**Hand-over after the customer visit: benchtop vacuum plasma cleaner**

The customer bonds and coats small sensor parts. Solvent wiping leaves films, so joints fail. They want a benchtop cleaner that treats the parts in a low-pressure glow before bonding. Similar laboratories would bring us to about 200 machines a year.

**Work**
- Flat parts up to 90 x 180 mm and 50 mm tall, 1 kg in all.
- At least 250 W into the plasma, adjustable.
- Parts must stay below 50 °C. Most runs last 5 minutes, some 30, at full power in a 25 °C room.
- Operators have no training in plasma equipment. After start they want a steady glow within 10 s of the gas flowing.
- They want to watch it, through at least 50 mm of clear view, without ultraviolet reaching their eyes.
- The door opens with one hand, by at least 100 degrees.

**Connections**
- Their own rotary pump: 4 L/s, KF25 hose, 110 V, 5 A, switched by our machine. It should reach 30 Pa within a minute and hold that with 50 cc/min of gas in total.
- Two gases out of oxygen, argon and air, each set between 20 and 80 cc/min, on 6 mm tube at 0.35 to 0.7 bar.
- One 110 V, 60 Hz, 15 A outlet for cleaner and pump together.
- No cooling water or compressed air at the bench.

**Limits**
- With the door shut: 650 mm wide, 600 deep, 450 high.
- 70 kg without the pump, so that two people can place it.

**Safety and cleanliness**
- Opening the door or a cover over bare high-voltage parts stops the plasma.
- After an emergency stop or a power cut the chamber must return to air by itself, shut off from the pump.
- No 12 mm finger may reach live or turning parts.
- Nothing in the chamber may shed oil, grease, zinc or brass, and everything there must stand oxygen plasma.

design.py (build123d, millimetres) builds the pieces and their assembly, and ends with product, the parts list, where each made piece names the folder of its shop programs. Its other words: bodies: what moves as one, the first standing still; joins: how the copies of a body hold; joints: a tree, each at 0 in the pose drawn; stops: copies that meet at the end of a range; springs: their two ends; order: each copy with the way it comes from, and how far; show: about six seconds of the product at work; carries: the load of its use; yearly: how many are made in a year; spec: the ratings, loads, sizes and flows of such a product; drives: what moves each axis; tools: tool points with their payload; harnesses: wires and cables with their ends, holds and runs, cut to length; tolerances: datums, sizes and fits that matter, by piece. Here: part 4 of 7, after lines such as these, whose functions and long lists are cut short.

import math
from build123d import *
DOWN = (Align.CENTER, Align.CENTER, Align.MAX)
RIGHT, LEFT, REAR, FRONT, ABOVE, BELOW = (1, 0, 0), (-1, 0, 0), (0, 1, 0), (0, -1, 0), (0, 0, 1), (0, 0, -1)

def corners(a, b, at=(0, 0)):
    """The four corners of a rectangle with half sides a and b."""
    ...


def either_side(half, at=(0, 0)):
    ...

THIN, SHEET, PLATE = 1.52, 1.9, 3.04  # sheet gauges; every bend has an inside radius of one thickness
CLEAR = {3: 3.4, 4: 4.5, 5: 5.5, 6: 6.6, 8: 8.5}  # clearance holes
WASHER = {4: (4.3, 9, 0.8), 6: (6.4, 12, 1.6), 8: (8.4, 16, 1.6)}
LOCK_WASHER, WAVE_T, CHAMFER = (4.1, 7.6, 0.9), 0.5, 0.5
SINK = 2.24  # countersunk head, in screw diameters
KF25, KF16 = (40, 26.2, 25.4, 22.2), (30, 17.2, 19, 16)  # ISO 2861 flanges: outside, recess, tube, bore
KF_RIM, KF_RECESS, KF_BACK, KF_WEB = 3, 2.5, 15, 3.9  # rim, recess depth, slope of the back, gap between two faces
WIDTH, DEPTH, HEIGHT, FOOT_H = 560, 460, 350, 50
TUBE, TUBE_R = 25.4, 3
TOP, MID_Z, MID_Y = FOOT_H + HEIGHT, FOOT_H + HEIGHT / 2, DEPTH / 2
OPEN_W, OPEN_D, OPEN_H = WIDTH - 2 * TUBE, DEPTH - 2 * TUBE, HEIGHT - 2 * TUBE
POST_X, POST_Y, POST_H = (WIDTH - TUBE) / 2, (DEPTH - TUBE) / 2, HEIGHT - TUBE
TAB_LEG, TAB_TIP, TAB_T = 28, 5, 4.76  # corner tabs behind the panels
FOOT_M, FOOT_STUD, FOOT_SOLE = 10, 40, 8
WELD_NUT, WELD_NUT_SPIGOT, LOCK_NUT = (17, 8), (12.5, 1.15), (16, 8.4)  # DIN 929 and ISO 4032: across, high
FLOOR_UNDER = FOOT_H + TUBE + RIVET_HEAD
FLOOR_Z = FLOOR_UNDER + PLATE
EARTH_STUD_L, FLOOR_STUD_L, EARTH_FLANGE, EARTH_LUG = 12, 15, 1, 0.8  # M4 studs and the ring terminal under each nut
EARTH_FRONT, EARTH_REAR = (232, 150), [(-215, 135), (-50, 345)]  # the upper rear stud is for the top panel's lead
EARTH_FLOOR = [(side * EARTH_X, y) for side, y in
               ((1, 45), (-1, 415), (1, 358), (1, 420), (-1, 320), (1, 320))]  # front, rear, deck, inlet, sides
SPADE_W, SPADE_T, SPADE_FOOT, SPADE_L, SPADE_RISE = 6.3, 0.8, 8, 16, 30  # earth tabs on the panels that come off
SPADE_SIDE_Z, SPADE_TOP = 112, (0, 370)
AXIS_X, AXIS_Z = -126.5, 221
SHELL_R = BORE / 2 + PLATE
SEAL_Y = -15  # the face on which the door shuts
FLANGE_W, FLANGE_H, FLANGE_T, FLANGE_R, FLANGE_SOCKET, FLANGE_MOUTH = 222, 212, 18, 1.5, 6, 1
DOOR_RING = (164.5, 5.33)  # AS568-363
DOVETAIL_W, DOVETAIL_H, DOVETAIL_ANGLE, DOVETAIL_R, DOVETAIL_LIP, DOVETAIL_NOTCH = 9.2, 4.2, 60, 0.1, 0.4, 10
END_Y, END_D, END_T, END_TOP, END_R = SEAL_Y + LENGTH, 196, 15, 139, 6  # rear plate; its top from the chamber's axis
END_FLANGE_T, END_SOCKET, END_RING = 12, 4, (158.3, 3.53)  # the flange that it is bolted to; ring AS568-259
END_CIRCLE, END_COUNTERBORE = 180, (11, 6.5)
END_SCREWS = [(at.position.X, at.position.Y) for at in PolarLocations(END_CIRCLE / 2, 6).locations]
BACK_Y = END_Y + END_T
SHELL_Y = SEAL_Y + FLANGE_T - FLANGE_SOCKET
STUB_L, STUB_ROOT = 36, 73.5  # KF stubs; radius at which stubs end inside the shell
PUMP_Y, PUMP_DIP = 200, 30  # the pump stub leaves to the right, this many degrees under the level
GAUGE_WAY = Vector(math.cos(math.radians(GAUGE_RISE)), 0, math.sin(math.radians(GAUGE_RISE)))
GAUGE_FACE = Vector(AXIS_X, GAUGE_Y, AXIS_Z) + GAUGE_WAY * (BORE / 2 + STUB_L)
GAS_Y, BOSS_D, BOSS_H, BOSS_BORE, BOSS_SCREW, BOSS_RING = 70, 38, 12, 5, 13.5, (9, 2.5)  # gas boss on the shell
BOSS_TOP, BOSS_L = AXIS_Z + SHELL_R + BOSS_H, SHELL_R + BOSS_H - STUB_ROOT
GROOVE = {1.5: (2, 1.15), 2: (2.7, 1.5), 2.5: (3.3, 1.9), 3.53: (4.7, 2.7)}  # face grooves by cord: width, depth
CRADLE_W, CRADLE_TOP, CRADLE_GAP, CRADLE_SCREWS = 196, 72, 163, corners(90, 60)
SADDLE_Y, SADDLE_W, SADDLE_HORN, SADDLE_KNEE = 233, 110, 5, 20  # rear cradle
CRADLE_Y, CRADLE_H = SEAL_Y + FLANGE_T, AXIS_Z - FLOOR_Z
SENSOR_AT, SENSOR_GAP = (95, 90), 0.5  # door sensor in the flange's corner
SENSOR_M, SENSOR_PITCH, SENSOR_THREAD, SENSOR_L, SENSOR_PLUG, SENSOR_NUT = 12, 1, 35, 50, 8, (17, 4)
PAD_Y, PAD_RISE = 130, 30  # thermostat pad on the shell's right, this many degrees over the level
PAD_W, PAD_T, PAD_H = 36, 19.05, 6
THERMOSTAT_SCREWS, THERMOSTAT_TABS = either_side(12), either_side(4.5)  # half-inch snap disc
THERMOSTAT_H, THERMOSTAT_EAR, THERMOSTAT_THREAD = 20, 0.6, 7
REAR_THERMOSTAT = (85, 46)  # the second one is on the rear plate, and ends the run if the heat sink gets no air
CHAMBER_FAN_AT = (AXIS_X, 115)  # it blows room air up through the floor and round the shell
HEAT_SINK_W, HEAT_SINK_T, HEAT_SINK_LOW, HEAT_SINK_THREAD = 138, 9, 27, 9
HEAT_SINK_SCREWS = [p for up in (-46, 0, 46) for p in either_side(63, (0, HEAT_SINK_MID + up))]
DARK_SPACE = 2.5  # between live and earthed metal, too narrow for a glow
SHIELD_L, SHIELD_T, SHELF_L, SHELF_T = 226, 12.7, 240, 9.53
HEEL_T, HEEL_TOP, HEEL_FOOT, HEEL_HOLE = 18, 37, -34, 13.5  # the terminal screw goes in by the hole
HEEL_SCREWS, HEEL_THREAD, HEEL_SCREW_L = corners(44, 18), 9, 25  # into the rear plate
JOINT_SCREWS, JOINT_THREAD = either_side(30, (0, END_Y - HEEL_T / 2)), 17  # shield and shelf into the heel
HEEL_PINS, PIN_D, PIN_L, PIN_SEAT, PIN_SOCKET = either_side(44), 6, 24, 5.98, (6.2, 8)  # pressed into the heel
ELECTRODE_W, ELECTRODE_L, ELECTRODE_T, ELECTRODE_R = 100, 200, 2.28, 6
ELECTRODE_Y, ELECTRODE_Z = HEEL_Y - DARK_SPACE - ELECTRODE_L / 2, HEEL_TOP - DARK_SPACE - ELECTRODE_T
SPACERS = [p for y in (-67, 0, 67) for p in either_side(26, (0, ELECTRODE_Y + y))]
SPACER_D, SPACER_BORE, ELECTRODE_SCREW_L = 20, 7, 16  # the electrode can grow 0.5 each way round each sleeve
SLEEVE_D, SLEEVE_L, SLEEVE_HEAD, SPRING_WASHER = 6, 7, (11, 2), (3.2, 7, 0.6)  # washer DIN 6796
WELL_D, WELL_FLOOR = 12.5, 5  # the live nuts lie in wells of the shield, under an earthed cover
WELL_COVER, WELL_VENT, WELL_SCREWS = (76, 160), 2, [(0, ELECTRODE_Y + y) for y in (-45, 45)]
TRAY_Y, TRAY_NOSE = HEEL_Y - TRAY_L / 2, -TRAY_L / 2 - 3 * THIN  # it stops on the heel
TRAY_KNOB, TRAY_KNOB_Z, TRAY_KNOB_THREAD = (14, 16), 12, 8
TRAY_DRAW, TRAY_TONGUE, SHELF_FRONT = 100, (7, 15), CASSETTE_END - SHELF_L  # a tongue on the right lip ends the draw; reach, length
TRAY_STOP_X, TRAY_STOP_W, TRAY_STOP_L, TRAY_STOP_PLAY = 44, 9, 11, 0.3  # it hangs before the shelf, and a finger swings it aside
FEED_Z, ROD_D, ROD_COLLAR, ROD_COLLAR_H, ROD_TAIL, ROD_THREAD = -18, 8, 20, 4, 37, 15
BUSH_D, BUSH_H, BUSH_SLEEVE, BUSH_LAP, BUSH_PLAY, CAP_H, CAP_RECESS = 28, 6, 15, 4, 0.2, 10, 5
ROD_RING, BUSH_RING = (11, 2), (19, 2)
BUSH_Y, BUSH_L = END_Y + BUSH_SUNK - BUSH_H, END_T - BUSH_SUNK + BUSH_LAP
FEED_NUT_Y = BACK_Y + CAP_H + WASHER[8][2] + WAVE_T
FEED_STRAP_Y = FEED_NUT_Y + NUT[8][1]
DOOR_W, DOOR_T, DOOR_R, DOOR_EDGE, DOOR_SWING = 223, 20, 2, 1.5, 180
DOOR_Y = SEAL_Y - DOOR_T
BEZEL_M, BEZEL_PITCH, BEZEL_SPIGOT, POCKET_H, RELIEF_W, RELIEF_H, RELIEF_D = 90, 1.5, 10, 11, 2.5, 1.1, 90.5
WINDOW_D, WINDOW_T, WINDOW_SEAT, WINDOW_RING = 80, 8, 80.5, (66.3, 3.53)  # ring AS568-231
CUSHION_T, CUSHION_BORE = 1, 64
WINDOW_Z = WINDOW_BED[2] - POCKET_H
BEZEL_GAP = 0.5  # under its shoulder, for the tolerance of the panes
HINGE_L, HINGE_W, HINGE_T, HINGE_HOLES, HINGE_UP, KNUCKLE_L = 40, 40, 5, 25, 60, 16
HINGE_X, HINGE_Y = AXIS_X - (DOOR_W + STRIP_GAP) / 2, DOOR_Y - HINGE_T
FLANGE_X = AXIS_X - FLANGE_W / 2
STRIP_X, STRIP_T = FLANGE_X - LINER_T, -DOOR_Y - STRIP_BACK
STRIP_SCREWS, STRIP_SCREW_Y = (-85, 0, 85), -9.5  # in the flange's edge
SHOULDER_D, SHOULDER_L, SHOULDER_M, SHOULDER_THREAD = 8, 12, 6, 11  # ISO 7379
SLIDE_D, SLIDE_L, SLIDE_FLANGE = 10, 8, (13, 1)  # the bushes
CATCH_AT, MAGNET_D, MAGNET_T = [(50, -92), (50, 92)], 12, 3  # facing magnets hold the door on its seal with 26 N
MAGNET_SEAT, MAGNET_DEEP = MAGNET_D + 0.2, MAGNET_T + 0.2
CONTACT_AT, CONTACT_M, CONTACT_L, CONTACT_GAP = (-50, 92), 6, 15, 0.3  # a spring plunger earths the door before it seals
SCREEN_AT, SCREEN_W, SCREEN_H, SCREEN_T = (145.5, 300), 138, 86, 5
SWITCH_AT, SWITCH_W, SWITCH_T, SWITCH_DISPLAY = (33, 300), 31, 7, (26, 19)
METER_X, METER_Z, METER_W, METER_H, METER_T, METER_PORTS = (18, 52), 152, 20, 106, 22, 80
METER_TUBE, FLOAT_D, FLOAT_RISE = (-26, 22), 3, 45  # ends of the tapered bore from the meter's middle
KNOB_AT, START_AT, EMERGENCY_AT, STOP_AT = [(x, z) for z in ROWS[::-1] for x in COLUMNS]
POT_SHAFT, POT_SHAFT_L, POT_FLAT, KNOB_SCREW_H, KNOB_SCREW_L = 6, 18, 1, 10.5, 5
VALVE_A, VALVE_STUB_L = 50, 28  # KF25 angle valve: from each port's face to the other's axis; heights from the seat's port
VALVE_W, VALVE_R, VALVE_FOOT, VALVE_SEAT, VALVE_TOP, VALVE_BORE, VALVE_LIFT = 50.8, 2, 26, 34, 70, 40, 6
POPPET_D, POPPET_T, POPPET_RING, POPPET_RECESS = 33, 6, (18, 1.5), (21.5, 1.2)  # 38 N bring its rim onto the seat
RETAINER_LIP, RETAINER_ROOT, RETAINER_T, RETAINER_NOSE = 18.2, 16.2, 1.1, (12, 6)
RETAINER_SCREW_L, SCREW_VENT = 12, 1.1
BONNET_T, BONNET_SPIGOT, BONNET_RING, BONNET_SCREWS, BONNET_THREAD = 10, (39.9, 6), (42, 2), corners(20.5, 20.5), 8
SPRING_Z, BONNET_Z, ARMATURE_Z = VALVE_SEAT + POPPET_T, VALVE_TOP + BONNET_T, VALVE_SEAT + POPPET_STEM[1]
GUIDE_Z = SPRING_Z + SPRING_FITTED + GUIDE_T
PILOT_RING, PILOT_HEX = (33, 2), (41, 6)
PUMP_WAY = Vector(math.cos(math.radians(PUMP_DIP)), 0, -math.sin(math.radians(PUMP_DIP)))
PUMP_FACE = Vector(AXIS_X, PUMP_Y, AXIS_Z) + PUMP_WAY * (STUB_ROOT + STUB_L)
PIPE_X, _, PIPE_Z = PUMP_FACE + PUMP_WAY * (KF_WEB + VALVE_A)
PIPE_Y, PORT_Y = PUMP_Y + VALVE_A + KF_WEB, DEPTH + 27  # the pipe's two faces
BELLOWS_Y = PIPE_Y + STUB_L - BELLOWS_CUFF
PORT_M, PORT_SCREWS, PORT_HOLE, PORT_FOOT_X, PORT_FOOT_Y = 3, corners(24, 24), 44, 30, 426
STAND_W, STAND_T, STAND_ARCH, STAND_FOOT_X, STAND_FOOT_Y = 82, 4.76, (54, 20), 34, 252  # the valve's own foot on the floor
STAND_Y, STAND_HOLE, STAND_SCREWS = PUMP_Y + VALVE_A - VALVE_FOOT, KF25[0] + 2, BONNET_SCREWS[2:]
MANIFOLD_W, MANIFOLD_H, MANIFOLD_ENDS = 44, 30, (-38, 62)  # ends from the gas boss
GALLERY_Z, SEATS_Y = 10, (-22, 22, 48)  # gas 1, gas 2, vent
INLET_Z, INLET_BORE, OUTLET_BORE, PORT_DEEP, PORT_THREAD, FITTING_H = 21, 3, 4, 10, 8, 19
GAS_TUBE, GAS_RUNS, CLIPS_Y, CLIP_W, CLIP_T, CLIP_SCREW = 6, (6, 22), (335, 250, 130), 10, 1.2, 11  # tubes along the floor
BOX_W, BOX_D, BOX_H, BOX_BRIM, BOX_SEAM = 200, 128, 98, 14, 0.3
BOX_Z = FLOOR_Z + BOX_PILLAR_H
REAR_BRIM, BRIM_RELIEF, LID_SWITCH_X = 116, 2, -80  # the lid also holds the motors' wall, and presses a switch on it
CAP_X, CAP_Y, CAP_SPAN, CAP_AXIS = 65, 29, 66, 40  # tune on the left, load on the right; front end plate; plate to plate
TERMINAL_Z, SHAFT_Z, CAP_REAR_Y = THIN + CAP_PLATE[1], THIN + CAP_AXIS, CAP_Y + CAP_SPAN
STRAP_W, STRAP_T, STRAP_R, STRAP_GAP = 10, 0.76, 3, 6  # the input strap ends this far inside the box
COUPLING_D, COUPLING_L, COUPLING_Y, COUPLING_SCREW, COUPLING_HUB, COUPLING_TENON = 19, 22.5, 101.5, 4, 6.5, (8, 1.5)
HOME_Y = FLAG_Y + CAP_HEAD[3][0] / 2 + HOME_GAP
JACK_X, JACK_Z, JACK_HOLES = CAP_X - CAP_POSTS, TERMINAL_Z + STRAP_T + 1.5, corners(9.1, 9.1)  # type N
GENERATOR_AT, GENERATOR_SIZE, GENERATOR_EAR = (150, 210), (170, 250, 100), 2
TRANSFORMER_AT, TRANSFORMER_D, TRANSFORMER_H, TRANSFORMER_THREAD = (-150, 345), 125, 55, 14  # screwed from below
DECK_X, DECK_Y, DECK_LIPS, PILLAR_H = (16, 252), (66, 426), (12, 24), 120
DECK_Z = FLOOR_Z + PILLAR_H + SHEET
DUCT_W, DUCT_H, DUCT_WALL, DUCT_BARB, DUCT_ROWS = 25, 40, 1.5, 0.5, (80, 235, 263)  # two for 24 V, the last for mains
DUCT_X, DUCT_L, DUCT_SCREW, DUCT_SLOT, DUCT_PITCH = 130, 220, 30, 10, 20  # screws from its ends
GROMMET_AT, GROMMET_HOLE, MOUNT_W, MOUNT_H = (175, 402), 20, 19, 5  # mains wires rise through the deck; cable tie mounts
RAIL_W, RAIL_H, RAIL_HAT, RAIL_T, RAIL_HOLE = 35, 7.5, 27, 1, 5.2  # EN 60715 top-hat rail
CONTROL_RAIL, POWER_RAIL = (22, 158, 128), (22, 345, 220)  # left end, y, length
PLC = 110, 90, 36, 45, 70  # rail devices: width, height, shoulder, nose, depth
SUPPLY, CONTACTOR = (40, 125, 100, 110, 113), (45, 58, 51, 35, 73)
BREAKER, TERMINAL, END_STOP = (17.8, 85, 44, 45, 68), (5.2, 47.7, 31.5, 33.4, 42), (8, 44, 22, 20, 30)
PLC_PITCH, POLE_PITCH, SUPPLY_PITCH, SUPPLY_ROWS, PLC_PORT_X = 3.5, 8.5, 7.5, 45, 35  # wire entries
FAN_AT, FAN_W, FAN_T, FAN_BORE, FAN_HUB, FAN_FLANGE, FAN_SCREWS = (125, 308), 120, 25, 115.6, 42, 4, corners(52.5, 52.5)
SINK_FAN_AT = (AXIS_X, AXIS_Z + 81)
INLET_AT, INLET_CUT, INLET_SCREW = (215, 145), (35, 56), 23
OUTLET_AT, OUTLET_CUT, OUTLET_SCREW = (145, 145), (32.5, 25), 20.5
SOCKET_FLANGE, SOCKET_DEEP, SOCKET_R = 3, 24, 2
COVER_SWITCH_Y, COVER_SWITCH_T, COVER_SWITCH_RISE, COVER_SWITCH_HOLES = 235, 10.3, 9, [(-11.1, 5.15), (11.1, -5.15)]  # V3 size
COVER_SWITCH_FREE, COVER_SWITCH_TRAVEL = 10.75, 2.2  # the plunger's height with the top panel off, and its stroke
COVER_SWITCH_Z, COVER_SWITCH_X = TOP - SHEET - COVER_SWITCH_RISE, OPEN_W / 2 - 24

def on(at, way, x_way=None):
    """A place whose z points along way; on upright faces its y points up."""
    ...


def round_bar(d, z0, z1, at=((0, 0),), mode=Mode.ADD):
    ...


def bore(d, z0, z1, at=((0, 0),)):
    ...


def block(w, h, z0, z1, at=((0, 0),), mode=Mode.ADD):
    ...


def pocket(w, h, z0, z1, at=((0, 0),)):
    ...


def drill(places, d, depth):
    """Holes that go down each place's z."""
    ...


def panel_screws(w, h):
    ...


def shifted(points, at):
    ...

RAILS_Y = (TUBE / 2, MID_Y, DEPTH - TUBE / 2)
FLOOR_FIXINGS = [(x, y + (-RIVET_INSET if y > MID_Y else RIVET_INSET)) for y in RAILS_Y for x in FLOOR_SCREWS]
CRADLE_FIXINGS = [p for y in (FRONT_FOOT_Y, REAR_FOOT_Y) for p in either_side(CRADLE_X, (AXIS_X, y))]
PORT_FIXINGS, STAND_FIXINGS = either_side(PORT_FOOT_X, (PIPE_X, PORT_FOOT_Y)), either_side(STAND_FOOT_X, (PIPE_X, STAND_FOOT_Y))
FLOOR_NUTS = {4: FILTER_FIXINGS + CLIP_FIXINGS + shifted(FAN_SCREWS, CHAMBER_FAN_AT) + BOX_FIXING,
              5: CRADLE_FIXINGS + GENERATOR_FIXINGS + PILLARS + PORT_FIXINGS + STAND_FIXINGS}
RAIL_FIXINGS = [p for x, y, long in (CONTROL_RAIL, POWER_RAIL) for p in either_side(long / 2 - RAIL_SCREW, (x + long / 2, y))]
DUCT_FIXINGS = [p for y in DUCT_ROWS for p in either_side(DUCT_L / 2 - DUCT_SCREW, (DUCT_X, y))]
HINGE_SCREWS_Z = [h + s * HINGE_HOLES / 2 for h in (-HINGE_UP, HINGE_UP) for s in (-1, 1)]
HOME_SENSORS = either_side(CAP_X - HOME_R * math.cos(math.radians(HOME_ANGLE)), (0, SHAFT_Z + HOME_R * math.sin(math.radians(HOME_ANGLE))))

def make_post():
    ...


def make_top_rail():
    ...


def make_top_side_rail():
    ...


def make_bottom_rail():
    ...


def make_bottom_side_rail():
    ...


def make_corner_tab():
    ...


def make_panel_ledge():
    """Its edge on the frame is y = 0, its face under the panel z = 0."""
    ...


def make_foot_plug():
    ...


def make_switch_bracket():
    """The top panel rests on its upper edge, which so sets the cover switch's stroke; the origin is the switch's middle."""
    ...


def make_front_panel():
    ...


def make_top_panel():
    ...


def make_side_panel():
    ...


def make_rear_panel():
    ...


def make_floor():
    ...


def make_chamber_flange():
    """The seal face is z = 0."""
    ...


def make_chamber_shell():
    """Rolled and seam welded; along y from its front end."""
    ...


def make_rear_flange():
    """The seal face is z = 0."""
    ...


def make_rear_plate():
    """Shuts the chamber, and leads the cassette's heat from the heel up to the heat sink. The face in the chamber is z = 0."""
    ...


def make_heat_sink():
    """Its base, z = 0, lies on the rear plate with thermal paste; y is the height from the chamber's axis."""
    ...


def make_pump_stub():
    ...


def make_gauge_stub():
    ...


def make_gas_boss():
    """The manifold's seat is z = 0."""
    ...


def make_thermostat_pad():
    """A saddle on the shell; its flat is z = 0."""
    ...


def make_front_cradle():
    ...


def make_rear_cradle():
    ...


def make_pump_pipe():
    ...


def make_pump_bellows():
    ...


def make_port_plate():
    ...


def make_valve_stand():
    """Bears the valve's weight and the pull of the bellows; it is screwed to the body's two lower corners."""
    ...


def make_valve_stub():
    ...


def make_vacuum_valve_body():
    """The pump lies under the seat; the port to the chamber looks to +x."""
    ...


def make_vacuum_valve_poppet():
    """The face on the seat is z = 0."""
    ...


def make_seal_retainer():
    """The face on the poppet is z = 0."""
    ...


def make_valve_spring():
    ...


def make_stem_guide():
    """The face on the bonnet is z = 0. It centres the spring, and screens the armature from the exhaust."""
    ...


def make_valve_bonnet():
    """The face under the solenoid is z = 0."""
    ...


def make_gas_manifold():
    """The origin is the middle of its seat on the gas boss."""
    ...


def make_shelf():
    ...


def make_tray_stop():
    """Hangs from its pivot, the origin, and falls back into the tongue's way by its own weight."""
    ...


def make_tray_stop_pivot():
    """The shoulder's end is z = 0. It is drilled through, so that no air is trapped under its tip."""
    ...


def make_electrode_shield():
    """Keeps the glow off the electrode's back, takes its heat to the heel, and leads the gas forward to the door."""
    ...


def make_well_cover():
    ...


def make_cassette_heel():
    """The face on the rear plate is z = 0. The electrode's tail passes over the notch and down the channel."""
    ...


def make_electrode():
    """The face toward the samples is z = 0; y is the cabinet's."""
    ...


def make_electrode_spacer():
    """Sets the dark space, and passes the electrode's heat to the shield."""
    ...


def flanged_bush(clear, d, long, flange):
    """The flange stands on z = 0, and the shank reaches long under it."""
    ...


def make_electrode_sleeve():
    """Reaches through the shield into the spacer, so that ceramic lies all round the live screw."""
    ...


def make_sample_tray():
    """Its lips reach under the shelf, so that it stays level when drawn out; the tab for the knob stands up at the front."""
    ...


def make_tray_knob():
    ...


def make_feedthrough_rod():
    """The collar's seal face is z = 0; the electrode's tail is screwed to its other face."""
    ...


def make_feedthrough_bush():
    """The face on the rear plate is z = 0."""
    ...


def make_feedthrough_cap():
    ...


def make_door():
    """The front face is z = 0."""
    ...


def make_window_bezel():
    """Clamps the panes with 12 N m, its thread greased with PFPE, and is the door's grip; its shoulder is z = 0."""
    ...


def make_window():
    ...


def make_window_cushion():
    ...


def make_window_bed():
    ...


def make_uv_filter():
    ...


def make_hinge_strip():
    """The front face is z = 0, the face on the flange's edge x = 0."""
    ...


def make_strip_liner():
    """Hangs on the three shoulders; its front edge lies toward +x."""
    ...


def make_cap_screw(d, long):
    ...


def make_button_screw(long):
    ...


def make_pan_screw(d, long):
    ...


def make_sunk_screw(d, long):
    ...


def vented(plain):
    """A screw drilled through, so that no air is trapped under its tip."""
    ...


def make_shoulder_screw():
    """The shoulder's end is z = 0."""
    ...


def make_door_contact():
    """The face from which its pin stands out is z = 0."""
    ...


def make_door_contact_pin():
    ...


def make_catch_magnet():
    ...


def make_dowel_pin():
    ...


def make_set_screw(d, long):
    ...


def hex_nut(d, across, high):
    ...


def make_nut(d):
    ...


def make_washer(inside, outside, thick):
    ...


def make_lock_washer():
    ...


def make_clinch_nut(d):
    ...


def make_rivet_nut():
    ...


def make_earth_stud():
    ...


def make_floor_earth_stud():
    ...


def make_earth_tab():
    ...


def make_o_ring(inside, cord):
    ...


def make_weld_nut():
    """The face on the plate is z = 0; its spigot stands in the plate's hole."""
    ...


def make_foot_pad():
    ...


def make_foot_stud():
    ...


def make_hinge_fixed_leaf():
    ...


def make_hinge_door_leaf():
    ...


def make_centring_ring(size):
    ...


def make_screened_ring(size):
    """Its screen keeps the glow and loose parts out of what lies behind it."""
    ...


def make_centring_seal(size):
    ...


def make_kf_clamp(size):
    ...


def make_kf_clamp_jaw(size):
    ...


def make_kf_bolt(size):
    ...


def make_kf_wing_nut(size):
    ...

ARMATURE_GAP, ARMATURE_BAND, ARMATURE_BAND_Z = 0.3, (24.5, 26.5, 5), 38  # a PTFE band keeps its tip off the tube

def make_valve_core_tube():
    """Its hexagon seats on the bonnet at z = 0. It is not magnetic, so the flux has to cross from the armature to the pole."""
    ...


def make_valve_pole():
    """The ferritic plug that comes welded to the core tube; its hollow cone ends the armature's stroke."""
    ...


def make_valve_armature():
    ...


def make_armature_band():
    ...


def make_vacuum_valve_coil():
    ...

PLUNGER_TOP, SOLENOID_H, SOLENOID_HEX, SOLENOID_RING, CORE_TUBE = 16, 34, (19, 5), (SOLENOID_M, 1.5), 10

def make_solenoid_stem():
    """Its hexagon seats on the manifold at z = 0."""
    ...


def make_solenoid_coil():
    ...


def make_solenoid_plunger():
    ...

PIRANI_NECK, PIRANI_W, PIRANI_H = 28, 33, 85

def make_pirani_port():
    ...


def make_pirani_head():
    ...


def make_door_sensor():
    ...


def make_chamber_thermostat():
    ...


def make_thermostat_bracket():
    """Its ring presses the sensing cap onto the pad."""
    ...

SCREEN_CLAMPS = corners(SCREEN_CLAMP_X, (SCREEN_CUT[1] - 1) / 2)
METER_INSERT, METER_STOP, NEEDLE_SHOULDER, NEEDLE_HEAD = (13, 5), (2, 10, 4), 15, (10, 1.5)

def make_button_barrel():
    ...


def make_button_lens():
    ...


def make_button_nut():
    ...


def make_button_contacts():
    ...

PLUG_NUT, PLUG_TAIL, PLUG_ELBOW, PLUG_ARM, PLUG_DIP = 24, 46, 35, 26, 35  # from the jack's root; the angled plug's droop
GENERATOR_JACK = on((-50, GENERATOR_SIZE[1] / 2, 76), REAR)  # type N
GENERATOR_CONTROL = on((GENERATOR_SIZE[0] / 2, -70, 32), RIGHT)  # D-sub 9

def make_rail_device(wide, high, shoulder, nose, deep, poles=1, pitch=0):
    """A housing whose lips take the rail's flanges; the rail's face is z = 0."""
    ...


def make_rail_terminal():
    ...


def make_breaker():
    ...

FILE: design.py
def socket_flange(cut, screw):
    """The flange and body of a screwed IEC 60320 socket; the panel's outer face is z = 0."""
    with BuildPart() as socket:
        block(2 * screw + 10, cut[1] + 6, 0, SOCKET_FLANGE)
        block(cut[0] - 0.4, cut[1] - 0.4, -SOCKET_DEEP, 0)
        fillet(socket.edges().filter_by(Axis.Z), 2.5)
        with Locations(*[(x, y, SOCKET_FLANGE) for x, y in either_side(screw)]):
            CounterSinkHole(CLEAR[3] / 2, SINK * 3 / 2, counter_sink_angle=90)
    return socket.part


ROCKER_Y, ROCKER_Z, ROCKER_TILT, INLET_Y = 17, 1, 9, -13
SOCKET_TABS, INLET_TABS, OUTLET_PINS = 32, [(-6.5, 2), (6.5, 2), (0, -9)], [(-7, -2), (7, -2), (0, 2)]  # line, neutral, earth


def make_mains_inlet():
    pins = shifted([(-6.5, -4), (6.5, -4), (0, 4)], (0, INLET_Y))
    with BuildPart() as inlet:
        add(socket_flange(INLET_CUT, INLET_SCREW))
        pocket(29, 21.5, -17, SOCKET_FLANGE, [(0, INLET_Y)])
        block(5, 2, -17, -1, pins)
        block(SPADE_W, SPADE_T, -SOCKET_TABS, -SOCKET_DEEP, INLET_TABS)
        pocket(20, 13, -6, SOCKET_FLANGE, [(0, ROCKER_Y)])
        drill([on((0, ROCKER_Y + 8, ROCKER_Z), REAR)], 2.1, 16)
    return inlet.part


def make_mains_rocker():
    with BuildPart() as rocker:
        with BuildSketch(Plane.XZ):
            Polygon((-8.8, 4.2), (0, 2.8), (8.8, 4.2), (8.2, -2), (-8.2, -2), align=None)
        extrude(amount=6.4, both=True)
        Cylinder(1, 15.8, rotation=(90, 0, 0))
    return rocker.part


def make_pump_socket():
    with BuildPart() as outlet:
        add(socket_flange(OUTLET_CUT, OUTLET_SCREW))
        with BuildSketch(Plane.XY.offset(SOCKET_FLANGE)):
            RectangleRounded(29, 21.5, 2)
            Polygon((-11.5, -7.7), (11.5, -7.7), (11.5, 3), (6.8, 7.7), (-6.8, 7.7), (-11.5, 3), align=None, mode=Mode.SUBTRACT)
        extrude(amount=-18, mode=Mode.SUBTRACT)
        pocket(2.4, 4.6, -15, SOCKET_FLANGE, OUTLET_PINS)
        block(SPADE_T, SPADE_W, -SOCKET_TABS, -SOCKET_DEEP, OUTLET_PINS)
    return outlet.part


COVER_SWITCH_PLUNGER, COVER_SWITCH_TAB = 6.3, (9, 4.8, 0.5)  # from the middle; length, width and thickness
COMMON_TAB, SHUT_TAB, OPEN_TAB = (on((x, y, COVER_SWITCH_T / 2), way, ABOVE)
                                  for x, y, way in ((-9, -16, FRONT), (21.9, 4.5, RIGHT), (21.9, -1.5, RIGHT)))  # tips


def make_cover_switch_body():
    long, wide, thick = COVER_SWITCH_TAB
    with BuildPart() as body:
        block(27.8, 15.9, 0, COVER_SWITCH_T)
        fillet(body.edges().filter_by(Axis.Z), 1)
        bore(3.1, 0, COVER_SWITCH_T, COVER_SWITCH_HOLES)
        drill([on((COVER_SWITCH_PLUNGER, 8, COVER_SWITCH_T / 2), REAR)], 3.4, 6)
        with Locations(COMMON_TAB, SHUT_TAB, OPEN_TAB):
            Box(wide, thick, long, align=DOWN)
    return body.part


def make_cover_switch_plunger():
    with BuildPart() as plunger:
        with Locations(on((COVER_SWITCH_PLUNGER, COVER_SWITCH_FREE, COVER_SWITCH_T / 2), REAR)):
            round_bar(3.2, -6, 0)
        fillet(plunger.edges().group_by(Axis.Y)[-1], 1)
    return plunger.part


# ======== Places

def at_front(at, out=0):
    return on((at[0], -out, at[1]), FRONT)


def at_rear(at, out=0):
    return on((at[0], DEPTH + out, at[1]), REAR)


def on_axis(y, way=FRONT, up=0):
    return on((AXIS_X, y, AXIS_Z + up), way)


def over(place, points, z=0):
    return [place * Pos(x, y, z) for x, y in points]


def under(place, points, z=0):
    return [place * Pos(x, y, z) * Rot(X=180) for x, y in points]


def each(places, piece):
    return [place * piece for place in places]


def seated(ring):
    """An O-ring on the floor of its groove, from the face that the groove is cut in."""
    return Pos(0, 0, ring[1] / 2 - GROOVE[ring[1]][1])


def ledge_place(opening, side, along):
    face, w, h = opening
    x, y = [(-w / 2, along), (along, -h / 2), (w / 2, along), (along, h / 2)][side]
    return face * Pos(x, y, -SHEET) * Rot(Z=90 * (side - 1))


def rail_row(rail, *devices):
    x, y, _ = rail
    return [Pos(x + 1 + sum(d[0] for d in devices[:k]) + device[0] / 2, y, DECK_Z + RAIL_H) for k, device in enumerate(devices)]


POSTS = corners(POST_X, POST_Y, (0, MID_Y))
FRONT_FACE, REAR_FACE, TOP_FACE = on((0, 0, MID_Z), FRONT), on((0, DEPTH, MID_Z), REAR), Pos(0, MID_Y, TOP)
SIDE_FACES = [on((-WIDTH / 2, MID_Y, MID_Z), LEFT), on((WIDTH / 2, MID_Y, MID_Z), RIGHT)]
OPENINGS = [(FRONT_FACE, OPEN_W, OPEN_H), (REAR_FACE, OPEN_W, OPEN_H), *((face, OPEN_D, OPEN_H) for face in SIDE_FACES),
            (TOP_FACE, OPEN_W, OPEN_D)]
TABS = [face * Pos(x, y, -SHEET - TAB_T) * Rot(Z=90 * k) for face, w, h in OPENINGS for k, (x, y) in enumerate(corners(w / 2, h / 2))]
LEDGE_SPOTS = [  # in each opening: the side (0 left, 1 below, 2 right, 3 above) and the place along it
    [(1, EMERGENCY_AT[0]), (2, 0), (3, EMERGENCY_AT[0])], [(1, -OUTLET_AT[0]), (3, 0)], *[[(1, 0), (3, 0)]] * 3]
LEDGES = [ledge_place(opening, *spot) for opening, spots in zip(OPENINGS, LEDGE_SPOTS) for spot in spots]
FLOOR, DECK, BOX = Pos(0, 0, FLOOR_Z), Pos(0, 0, DECK_Z), Pos(AXIS_X, BACK_Y, BOX_Z)
GENERATOR, TRANSFORMER = FLOOR * Pos(*GENERATOR_AT), FLOOR * Pos(*TRANSFORMER_AT)
PANEL_STUDS = [on((EARTH_FRONT[0], SHEET, EARTH_FRONT[1]), REAR, BELOW),
               *(on((x, DEPTH - SHEET, z), FRONT, RIGHT) for x, z in EARTH_REAR)]
EARTHS = [stud * Pos(0, 0, EARTH_FLANGE) for stud in PANEL_STUDS]  # the faces under the ring terminals, whose wires leave along x
EARTHS += [on((x, y, FLOOR_Z), ABOVE, way) for (x, y), way in zip(EARTH_FLOOR, (LEFT, RIGHT, LEFT, LEFT, FRONT, FRONT))]

EARTH_TABS = [*(on((s * (WIDTH / 2 - SHEET), MID_Y, SPADE_SIDE_Z), (-s, 0, 0), REAR) for s in (-1, 1)),
              on((*SPADE_TOP, TOP - SHEET), BELOW, REAR)]
COVER_SWITCH = on((COVER_SWITCH_X, COVER_SWITCH_Y, COVER_SWITCH_Z), REAR)
LID_SWITCH = BOX * on((LID_SWITCH_X, BOX_D, BOX_H - COVER_SWITCH_RISE), REAR)
COVER_SWITCHES = {"cover switch": COVER_SWITCH, "lid switch": LID_SWITCH}
CHAMBER, FLANGE, DOOR = Pos(AXIS_X, 0, AXIS_Z), on_axis(SEAL_Y), on_axis(DOOR_Y)
REAR_FLANGE, HEAT_SINK, LID = on_axis(END_Y, REAR), on_axis(BACK_Y, REAR), BOX * Pos(0, 0, BOX_H)
SHIELD, HEEL, TRAY = CHAMBER * Pos(0, 0, HEEL_TOP), on_axis(END_Y), CHAMBER * Pos(0, TRAY_Y, HEEL_FOOT)
TRAY_TAB, FLANGE_EDGE = TRAY * on((0, TRAY_NOSE - THIN / 2, TRAY_KNOB_Z), FRONT), on((FLANGE_X, STRIP_SCREW_Y, AXIS_Z), LEFT)
TRAY_STOP = CHAMBER * on((TRAY_STOP_X, SHELF_FRONT, HEEL_FOOT - SHELF_T / 2), FRONT)
SHOULDERS = [(0, y) for y in STRIP_SCREWS]
HINGES = [on((HINGE_X, HINGE_Y, AXIS_Z + z), FRONT) for z in (-HINGE_UP, HINGE_UP)]
VALVE = on((PIPE_X, PUMP_Y + VALVE_A, PIPE_Z), FRONT, tuple(-PUMP_WAY))
VALVE_PORTS = [VALVE, VALVE * on((VALVE_A, 0, VALVE_A), LEFT)]
BONNET, RETAINER = VALVE * Pos(0, 0, BONNET_Z), VALVE * on((0, 0, VALVE_SEAT + POPPET_RECESS[1]), BELOW)
KF25_JOINTS = [on(PUMP_FACE + PUMP_WAY * (KF_WEB / 2), PUMP_WAY, FRONT), on((PIPE_X, PIPE_Y - KF_WEB / 2, PIPE_Z), FRONT, LEFT)]
KF16_JOINT, PIRANI = (on(GAUGE_FACE + GAUGE_WAY * out, GAUGE_WAY, FRONT) for out in (KF_WEB / 2, KF_WEB))
MANIFOLD = Pos(AXIS_X, GAS_Y, BOSS_TOP)
SOLENOIDS = over(MANIFOLD, [(0, y) for y in SEATS_Y], MANIFOLD_H)
INLETS = [MANIFOLD * on((MANIFOLD_W / 2, y, INLET_Z), RIGHT) for y in SEATS_Y]
TAPPING = MANIFOLD * on((0, MANIFOLD_ENDS[1], GALLERY_Z), REAR)
CLIPS = [FLOOR * Pos(x, y) * Rot(Z=turn) for x, turn in zip(GAS_RUNS, (180, 0)) for y in CLIPS_Y]
METERS = [at_front((x, METER_Z)) for x in METER_X]
FLOAT_Z = METER_Z + METER_TUBE[0] + math.sqrt(FLOAT_D ** 2 - METER_STOP[0] ** 2) / 2
SCREEN, SWITCH, KNOB, START, STOP, EMERGENCY = (at_front(at) for at in (SCREEN_AT, SWITCH_AT, KNOB_AT, START_AT, STOP_AT, EMERGENCY_AT))
SCREEN_HOOKS = [SCREEN * Pos(x, y) * Rot(Z=180 * (y < 0)) for x, y in SCREEN_CLAMPS]
TUNE, LOAD = (BOX * on((x, 0, SHAFT_Z), REAR) for x in (-CAP_X, CAP_X))
COUPLINGS = [shaft * Pos(0, 0, COUPLING_Y) for shaft in (TUNE, LOAD)]
MOTORS = [BOX * on((x, BOX_D, SHAFT_Z), FRONT) for x in (-CAP_X, CAP_X)]
HOME_PLACES = [BOX * on((x, HOME_Y, z), REAR) for x, z in HOME_SENSORS]
BOX_WALL = BOX * on((0, BOX_D - THIN, 0), FRONT)  # the inside of its rear wall
RF_OUT = GENERATOR * GENERATOR_JACK
RF_IN = BOX * on((JACK_X, BOX_D, JACK_Z), REAR, RIGHT) * Rot(Z=PLUG_DIP)
CONTROL_ROW = rail_row(CONTROL_RAIL, END_STOP, PLC, END_STOP)
POWER_ROW = rail_row(POWER_RAIL, END_STOP, CONTACTOR, BREAKER, BREAKER, CONTACTOR, *[TERMINAL] * 7, SUPPLY, END_STOP)
SUPPLY_AT = POWER_ROW[-2]
LINE_JUMPER, NEUTRAL_JUMPER = POWER_ROW[6], POWER_ROW[8] * Pos(TERMINAL[0] / 2, 0)
DUCTS = over(DECK, [(DUCT_X, y) for y in DUCT_ROWS])
MOUNTS = {  # cable tie mounts: what each sticks on, and its place; the bundle runs along x
    "buttons": ("Front panel-1", on((195, SHEET, 238), REAR, LEFT)),
    "button drop": ("Front panel-1", on((156, SHEET, 212), REAR, BELOW)),
    "instruments": ("Front panel-1", on((100, SHEET, 238), REAR, LEFT)),
    "gauge": ("Match lid-1", LID * on((87, 70, THIN), ABOVE, REAR)),
    "generator feed": ("Match box-1", BOX * on((BOX_W / 2, 30, 20), RIGHT, BELOW)),
    "valves": ("Gas manifold-1", MANIFOLD * on((MANIFOLD_W / 2, 0, MANIFOLD_H / 2), RIGHT, ABOVE)),
    "supply feed": ("Power supply-1", SUPPLY_AT * on((-SUPPLY[0] / 2, 10, 95), LEFT, (0, 1, 1))),
    "24 V": ("Power supply-1", SUPPLY_AT * on((SUPPLY[0] / 2, -50, 85), RIGHT, ABOVE)),
    "fan lead": ("Power supply-1", SUPPLY_AT * on((SUPPLY[0] / 2, -20, 50), RIGHT, REAR)),
    "generator control": ("Control deck-1",
                          DECK * on((DECK_X[1], GENERATOR_AT[1] + GENERATOR_CONTROL.position.Y, MOUNT_W / 2 - DECK_LIPS[1]), RIGHT, BELOW)),
    "fan": ("Rear panel-1", on((220, DEPTH - SHEET, 300), FRONT, LEFT)),
    "chamber fan": ("Floor-1", FLOOR * on((-40, 88, 0), ABOVE, REAR)),
    "RF lead": ("Port plate-1", on((PIPE_X, DEPTH - SHEET - PLATE, PIPE_Z + 42), FRONT, LEFT)),
    "gauge head": ("Pirani gauge head-1", PIRANI * on((-PIRANI_W / 2, 0, 60), LEFT, ABOVE)),
}
FAN, INLET, OUTLET = at_rear(FAN_AT, -SHEET) * Rot(X=180), at_rear(INLET_AT), at_rear(OUTLET_AT)
CHAMBER_FAN, PAD = FLOOR * on((*CHAMBER_FAN_AT, FAN_T), BELOW), CHAMBER * Pos(0, PAD_Y) * Rot(Y=90 - PAD_RISE) * Pos(0, 0, SHELL_R + PAD_H)
THERMOSTATS = [PAD, HEEL * on((*REAR_THERMOSTAT, -END_T), BELOW, REAR)]
SINK_FAN = at_rear(SINK_FAN_AT, -SHEET - FAN_T)  # it blows inward
FANS, GUARDS = [FAN, CHAMBER_FAN, SINK_FAN], [FAN * Pos(0, 0, FAN_T), CHAMBER_FAN * Rot(X=180)]
SOCKET_SCREWS = over(INLET, either_side(INLET_SCREW)) + over(OUTLET, either_side(OUTLET_SCREW))

if __name__ == "__main__":
    m3_pan, m4_pan, m5_button = make_pan_screw(3, 6), make_pan_screw(4, 8), make_button_screw(10)
    m3_cap, knob_screw = make_cap_screw(3, 6), make_set_screw(3, KNOB_SCREW_L)
    pump_stub, stem, solenoid, plunger = make_pump_stub(), make_solenoid_stem(), make_solenoid_coil(), make_solenoid_plunger()
    contactor, breaker, terminal = make_rail_device(*CONTACTOR, 5, POLE_PITCH), make_breaker(), make_rail_terminal()
    barrel, lens, ring_nut, contacts = make_button_barrel(), make_button_lens(), make_button_nut(), make_button_contacts()
    assembly = Compound(children=[
        *each([on((x, y, FOOT_H + POST_H / 2), LEFT if y < MID_Y else RIGHT, ABOVE) for x, y in POSTS], make_post()),  # Post
        *each([Pos(0, MID_Y - s * POST_Y, TOP - TUBE / 2) * Rot(Z=90 - 90 * s) for s in (1, -1)], make_top_rail()),  # Top rail
        *each([Pos(s * POST_X, MID_Y, TOP - TUBE / 2) * Rot(Z=90 * s) for s in (-1, 1)], make_top_side_rail()),  # Top side rail
        *each([Pos(0, y, FOOT_H + TUBE / 2) * Rot(Z=180 * (y > MID_Y)) for y in RAILS_Y], make_bottom_rail()),  # Bottom rail
        *each([Pos(s * POST_X, MID_Y, FOOT_H + TUBE / 2) * Rot(Z=90 * s) for s in (-1, 1)], make_bottom_side_rail()),  # Bottom side rail
        *each(TABS, make_corner_tab()),  # Corner tab
        *each(LEDGES, make_panel_ledge()),  # Panel ledge
        *each(over(Pos(), POSTS, FOOT_H), make_foot_plug()),  # Foot plug
        *each(over(Pos(), POSTS, FOOT_H), make_weld_nut()),  # Foot weld nut
        COVER_SWITCH * make_switch_bracket(),  # Switch bracket-1
        *each(over(Pos(), POSTS), make_foot_pad()),  # Foot pad
        *each(over(Pos(), POSTS), make_foot_stud()),  # Foot stud
        *each(under(Pos(), POSTS, FOOT_H - WELD_NUT[1]), hex_nut(FOOT_M, *LOCK_NUT)),  # Foot lock nut
        *each(over(Pos(), FLOOR_FIXINGS, FOOT_H + TUBE), make_rivet_nut()),  # Rivet nut
        Pos(0, 0, FLOOR_UNDER) * make_floor(),  # Floor-1
        *each(over(FLOOR, FLOOR_FIXINGS), make_button_screw(16)),  # Floor screw
        *each(under(FLOOR, FLOOR_NUTS[4], -PLATE) + under(DECK, RAIL_FIXINGS + DUCT_FIXINGS, -SHEET), make_clinch_nut(4)),  # Clinch nut M4
        *each(under(FLOOR, FLOOR_NUTS[5], -PLATE), make_clinch_nut(5)),  # Clinch nut M5
        FRONT_FACE * make_front_panel(),  # Front panel-1
        REAR_FACE * make_rear_panel(),  # Rear panel-1
        *each(SIDE_FACES, make_side_panel()),  # Side panel
        TOP_FACE * make_top_panel(),  # Top panel-1
        *each([p for face, w, h in OPENINGS for p in over(face, panel_screws(w, h))], m4_pan),  # Panel screw
        *each(PANEL_STUDS, make_earth_stud()),  # Earth stud
        *each(over(FLOOR, EARTH_FLOOR, -PLATE), make_floor_earth_stud()),  # Floor earth stud
        *each([p * Pos(0, 0, EARTH_LUG) for p in EARTHS], make_lock_washer()),  # Earth lock washer
        *each([p * Pos(0, 0, EARTH_LUG + LOCK_WASHER[2]) * Rot(Z=30) for p in EARTHS], make_nut(4)),  # Earth nut
        *each(EARTH_TABS, make_earth_tab()),  # Earth tab
        *each(COVER_SWITCHES.values(), make_cover_switch_body()),  # Cover switch
        *each([switch * Pos(0, COVER_SWITCH_RISE - COVER_SWITCH_FREE) for switch in COVER_SWITCHES.values()],
              make_cover_switch_plunger()),  # Cover switch plunger
        *each([p for switch in COVER_SWITCHES.values() for p in over(switch, COVER_SWITCH_HOLES, COVER_SWITCH_T)],
              make_pan_screw(3, 16)),  # Cover switch screw
        *each(under(LID_SWITCH, COVER_SWITCH_HOLES, -THIN), make_nut(3)),  # Cover switch nut

        FLANGE * make_chamber_flange(),  # Chamber flange-1
        CHAMBER * Pos(0, SHELL_Y) * make_chamber_shell(),  # Chamber shell-1
        REAR_FLANGE * make_rear_flange(),  # Rear flange-1
        REAR_FLANGE * seated(END_RING) * make_o_ring(*END_RING),  # Rear seal-1
        HEEL * make_rear_plate(),  # Rear plate-1
        *each(over(REAR_FLANGE, END_SCREWS, END_T - END_COUNTERBORE[1]), make_cap_screw(6, 20)),  # Rear plate screw
        HEAT_SINK * make_heat_sink(),  # Heat sink-1
        *each(over(HEAT_SINK, HEAT_SINK_SCREWS, HEAT_SINK_T), make_cap_screw(4, 16)),  # Heat sink screw
        *each([on(PUMP_FACE, -PUMP_WAY), on((PIPE_X, PIPE_Y, PIPE_Z), REAR), on((PIPE_X, PORT_Y, PIPE_Z), FRONT)], pump_stub),  # Pump stub
        on(GAUGE_FACE, -GAUGE_WAY) * make_gauge_stub(),  # Gauge stub-1
        MANIFOLD * make_gas_boss(),  # Gas boss-1
        PAD * make_thermostat_pad(),  # Thermostat pad-1
        *each(THERMOSTATS, make_chamber_thermostat()),  # Chamber thermostat
        *each(THERMOSTATS, make_thermostat_bracket()),  # Thermostat bracket
        *each([p for seat in THERMOSTATS for p in over(seat, THERMOSTAT_SCREWS, THERMOSTAT_EAR)], m3_pan),  # Thermostat screw
        CHAMBER * Pos(0, CRADLE_Y) * make_front_cradle(),  # Front cradle-1
        CHAMBER * Pos(0, SADDLE_Y) * make_rear_cradle(),  # Rear cradle-1
        *each(under(FLANGE, CRADLE_SCREWS, -FLANGE_T - PLATE), make_cap_screw(6, 12)),  # Flange screw
        *each(over(FLOOR, CRADLE_FIXINGS, PLATE), m5_button),  # Cradle screw
        FLANGE * Pos(0, 0, DOOR_RING[1] / 2 - DOVETAIL_H) * make_o_ring(*DOOR_RING),  # Door seal-1
        FLANGE * Pos(*SENSOR_AT, -SENSOR_GAP) * make_door_sensor(),  # Door sensor-1
        *each(under(FLANGE, [SENSOR_AT], -FLANGE_T), hex_nut(SENSOR_M, *SENSOR_NUT)),  # Door sensor nut
        FLANGE * Pos(*CONTACT_AT, -CONTACT_GAP) * make_door_contact(),  # Door contact-1
        FLANGE * Pos(*CONTACT_AT) * make_door_contact_pin(),  # Door contact pin-1
        HEEL * make_cassette_heel(),  # Cassette heel-1
        *each(over(HEEL, HEEL_PINS, HEEL_T - PIN_L), make_dowel_pin()),  # Heel pin
        SHIELD * make_electrode_shield(),  # Electrode shield-1
        CHAMBER * Pos(0, 0, HEEL_FOOT - SHELF_T) * make_shelf(),  # Shelf-1
        *each(over(SHIELD, JOINT_SCREWS, SHIELD_T) + under(CHAMBER, JOINT_SCREWS, HEEL_FOOT - SHELF_T) + over(HEEL, HEEL_SCREWS, HEEL_T),
              vented(make_cap_screw(5, HEEL_SCREW_L))),  # Cassette screw
        CHAMBER * Pos(0, 0, ELECTRODE_Z) * make_electrode(),  # Electrode-1
        *each(over(SHIELD, SPACERS, -DARK_SPACE), make_electrode_spacer()),  # Electrode spacer
        *each(over(SHIELD, SPACERS, WELL_FLOOR), make_electrode_sleeve()),  # Electrode sleeve
        *each(under(CHAMBER, SPACERS, ELECTRODE_Z), make_sunk_screw(3, ELECTRODE_SCREW_L)),  # Electrode screw
        *each(over(SHIELD, SPACERS, WELL_FLOOR + SLEEVE_HEAD[1]), make_washer(*SPRING_WASHER)),  # Electrode spring washer
        *each(over(SHIELD, SPACERS, WELL_FLOOR + SLEEVE_HEAD[1] + SPRING_WASHER[2]), make_nut(3)),  # Electrode nut
        SHIELD * Pos(0, 0, SHIELD_T) * make_well_cover(),  # Well cover-1
        *each(over(SHIELD, WELL_SCREWS, SHIELD_T + THIN), m3_pan),  # Well cover screw
        on_axis(END_Y - DARK_SPACE - ELECTRODE_T, FRONT, FEED_Z) * vented(make_cap_screw(5, 10)),  # Electrode terminal screw-1
        TRAY * make_sample_tray(),  # Sample tray-1
        TRAY_TAB * make_tray_knob(),  # Tray knob-1
        *each(under(TRAY_TAB, [(0, 0)], -THIN), vented(make_cap_screw(4, 8))),  # Tray knob screw
        TRAY_STOP * make_tray_stop(),  # Tray stop-1
        TRAY_STOP * make_tray_stop_pivot(),  # Tray stop pivot-1
        on_axis(BUSH_Y, FRONT, FEED_Z) * make_feedthrough_rod(),  # Feedthrough rod-1
        on_axis(BUSH_Y + BUSH_H, FRONT, FEED_Z) * make_feedthrough_bush(),  # Feedthrough bush-1
        on_axis(BUSH_Y, FRONT, FEED_Z) * seated(ROD_RING) * make_o_ring(*ROD_RING),  # Rod seal-1
        on_axis(BUSH_Y + BUSH_H, REAR, FEED_Z) * seated(BUSH_RING) * make_o_ring(*BUSH_RING),  # Bush seal-1
        on_axis(BACK_Y, REAR, FEED_Z) * make_feedthrough_cap(),  # Feedthrough cap-1
        on_axis(BACK_Y + CAP_H, REAR, FEED_Z) * make_washer(*WASHER[8]),  # Feedthrough washer-1
        on_axis(FEED_NUT_Y, FRONT, FEED_Z) * make_washer(*WASHER[8][:2], WAVE_T),  # Feedthrough wave washer-1
        *each([on_axis(y, REAR, FEED_Z) for y in (FEED_NUT_Y, FEED_STRAP_Y + STRAP_T)], make_nut(8)),  # Feedthrough nut

        on((STRIP_X, DOOR_Y, AXIS_Z), FRONT) * make_hinge_strip(),  # Hinge strip-1
        FLANGE_EDGE * make_strip_liner(),  # Strip liner-1
        *each(over(FLANGE_EDGE, SHOULDERS, SHOULDER_L - SLIDE_FLANGE[1]),
              flanged_bush(SHOULDER_D, SLIDE_D, SLIDE_L - SLIDE_FLANGE[1], SLIDE_FLANGE)),  # Strip bush
        *each(over(FLANGE_EDGE, SHOULDERS), make_shoulder_screw()),  # Strip screw
        *each(HINGES, make_hinge_fixed_leaf()),  # Hinge fixed leaf
        *each(HINGES, make_hinge_door_leaf()),  # Hinge door leaf
        *each([on((HINGE_X + s * HINGE_HOLES / 2, HINGE_Y, AXIS_Z + z), FRONT) for s in (-1, 1) for z in HINGE_SCREWS_Z],
              make_sunk_screw(5, 16)),  # Hinge screw
        DOOR * make_door(),  # Door-1
        *each(over(FLANGE, CATCH_AT, -MAGNET_DEEP) + under(DOOR, CATCH_AT, MAGNET_DEEP - DOOR_T), make_catch_magnet()),  # Catch magnet
        DOOR * Pos(0, 0, BEZEL_GAP) * make_window_bezel(),  # Window bezel-1
        DOOR * Pos(0, 0, -POCKET_H) * make_window_bed(),  # Window bed-1
        DOOR * Pos(0, 0, WINDOW_Z) * make_window(),  # Window-1
        DOOR * Pos(0, 0, WINDOW_Z + WINDOW_T) * make_window_cushion(),  # Window cushion-1
        DOOR * Pos(0, 0, WINDOW_Z + WINDOW_T + CUSHION_T) * make_uv_filter(),  # UV filter-1
        DOOR * Pos(0, 0, WINDOW_Z) * seated(WINDOW_RING) * make_o_ring(*WINDOW_RING),  # Window seal-1

        VALVE * make_vacuum_valve_body(),  # Vacuum valve body-1
        *each(VALVE_PORTS, make_valve_stub()),  # Valve stub
        VALVE * Pos(0, 0, VALVE_SEAT) * make_vacuum_valve_poppet(),  # Vacuum valve poppet-1
        RETAINER * Pos(0, 0, POPPET_RING[1] / 2) * make_o_ring(*POPPET_RING),  # Poppet seal-1
        RETAINER * make_seal_retainer(),  # Seal retainer-1
        RETAINER * Pos(0, 0, RETAINER_NOSE[1]) * vented(make_sunk_screw(4, RETAINER_SCREW_L)),  # Retainer screw-1
        VALVE * Pos(0, 0, SPRING_Z) * make_valve_spring(),  # Valve spring-1
        VALVE * Pos(0, 0, GUIDE_Z) * make_stem_guide(),  # Stem guide-1
        BONNET * make_valve_bonnet(),  # Valve bonnet-1
        VALVE * on((0, 0, VALVE_TOP), BELOW) * seated(BONNET_RING) * make_o_ring(*BONNET_RING),  # Bonnet seal-1
        *each(over(BONNET, BONNET_SCREWS), make_cap_screw(4, 16)),  # Bonnet screw
        BONNET * seated(PILOT_RING) * make_o_ring(*PILOT_RING),  # Core tube seal-1
        BONNET * make_valve_core_tube(),  # Valve core tube-1
        BONNET * make_valve_pole(),  # Valve pole-1
        VALVE * Pos(0, 0, ARMATURE_Z) * make_valve_armature(),  # Valve armature-1
        VALVE * Pos(0, 0, ARMATURE_Z + ARMATURE_BAND_Z) * make_armature_band(),  # Armature band-1
        BONNET * make_vacuum_valve_coil(),  # Vacuum valve solenoid-1
        on((PIPE_X, STAND_Y, PIPE_Z), FRONT) * make_valve_stand(),  # Valve stand-1

        *each(under(VALVE, STAND_SCREWS, VALVE_FOOT - STAND_T), make_washer(*WASHER[4])),  # Valve stand washer
        *each(under(VALVE, STAND_SCREWS, VALVE_FOOT - STAND_T - WASHER[4][2]), make_cap_screw(4, 12)),  # Valve stand screw
        *each(over(FLOOR, STAND_FIXINGS, STAND_T), make_button_screw(12)),  # Stand foot screw
        KF25_JOINTS[0] * make_screened_ring(KF25),  # KF25 screen ring-1
        KF25_JOINTS[0] * make_centring_seal(KF25),  # KF25 screen seal-1
        KF25_JOINTS[1] * make_centring_ring(KF25),  # KF25 centring ring-1
        KF25_JOINTS[1] * make_centring_seal(KF25),  # KF25 seal-1
        *each(KF25_JOINTS, make_kf_clamp(KF25)),  # KF25 clamp
        *each(KF25_JOINTS, make_kf_clamp_jaw(KF25)),  # KF25 clamp jaw
        *each(KF25_JOINTS, make_kf_bolt(KF25)),  # KF25 clamp bolt
        *each(KF25_JOINTS, make_kf_wing_nut(KF25)),  # KF25 wing nut
        on((PIPE_X, BELLOWS_Y, PIPE_Z), REAR) * make_pump_bellows(),  # Pump bellows-1
        on((PIPE_X, PORT_Y - STUB_L, PIPE_Z), FRONT) * make_pump_pipe(),  # Pump pipe-1
        at_rear((PIPE_X, PIPE_Z), -SHEET) * make_port_plate(),  # Port plate-1
        *each(over(at_rear((PIPE_X, PIPE_Z)), PORT_SCREWS), m3_pan),  # Port screw
        *each(over(FLOOR, PORT_FIXINGS, PLATE), m5_button),  # Port foot screw
        KF16_JOINT * make_screened_ring(KF16),  # KF16 centring ring-1
        KF16_JOINT * make_centring_seal(KF16),  # KF16 seal-1
        KF16_JOINT * make_kf_clamp(KF16),  # KF16 clamp-1
        KF16_JOINT * make_kf_clamp_jaw(KF16),  # KF16 clamp jaw-1
        KF16_JOINT * make_kf_bolt(KF16),  # KF16 clamp bolt-1
        KF16_JOINT * make_kf_wing_nut(KF16),  # KF16 wing nut-1
        PIRANI * make_pirani_port(),  # Pirani gauge port-1
        PIRANI * make_pirani_head(),  # Pirani gauge head-1
        MANIFOLD * make_gas_manifold(),  # Gas manifold-1
        MANIFOLD * seated(BOSS_RING) * make_o_ring(*BOSS_RING),  # Manifold seal-1
        *each(over(MANIFOLD, either_side(BOSS_SCREW), MANIFOLD_H), make_cap_screw(4, 35)),  # Manifold screw
        *each(SOLENOIDS[:2], stem),  # Solenoid valve stem
        *each(SOLENOIDS[:2], solenoid),  # Solenoid valve coil
        *each(SOLENOIDS[:2], plunger),  # Solenoid valve plunger
        SOLENOIDS[2] * stem,  # Vent valve stem-1
        SOLENOIDS[2] * solenoid,  # Vent valve coil-1
        SOLENOIDS[2] * plunger,  # Vent valve plunger-1
        *each([place * Rot(X=180) * seated(SOLENOID_RING) for place in SOLENOIDS], make_o_ring(*SOLENOID_RING)),  # Stem seal
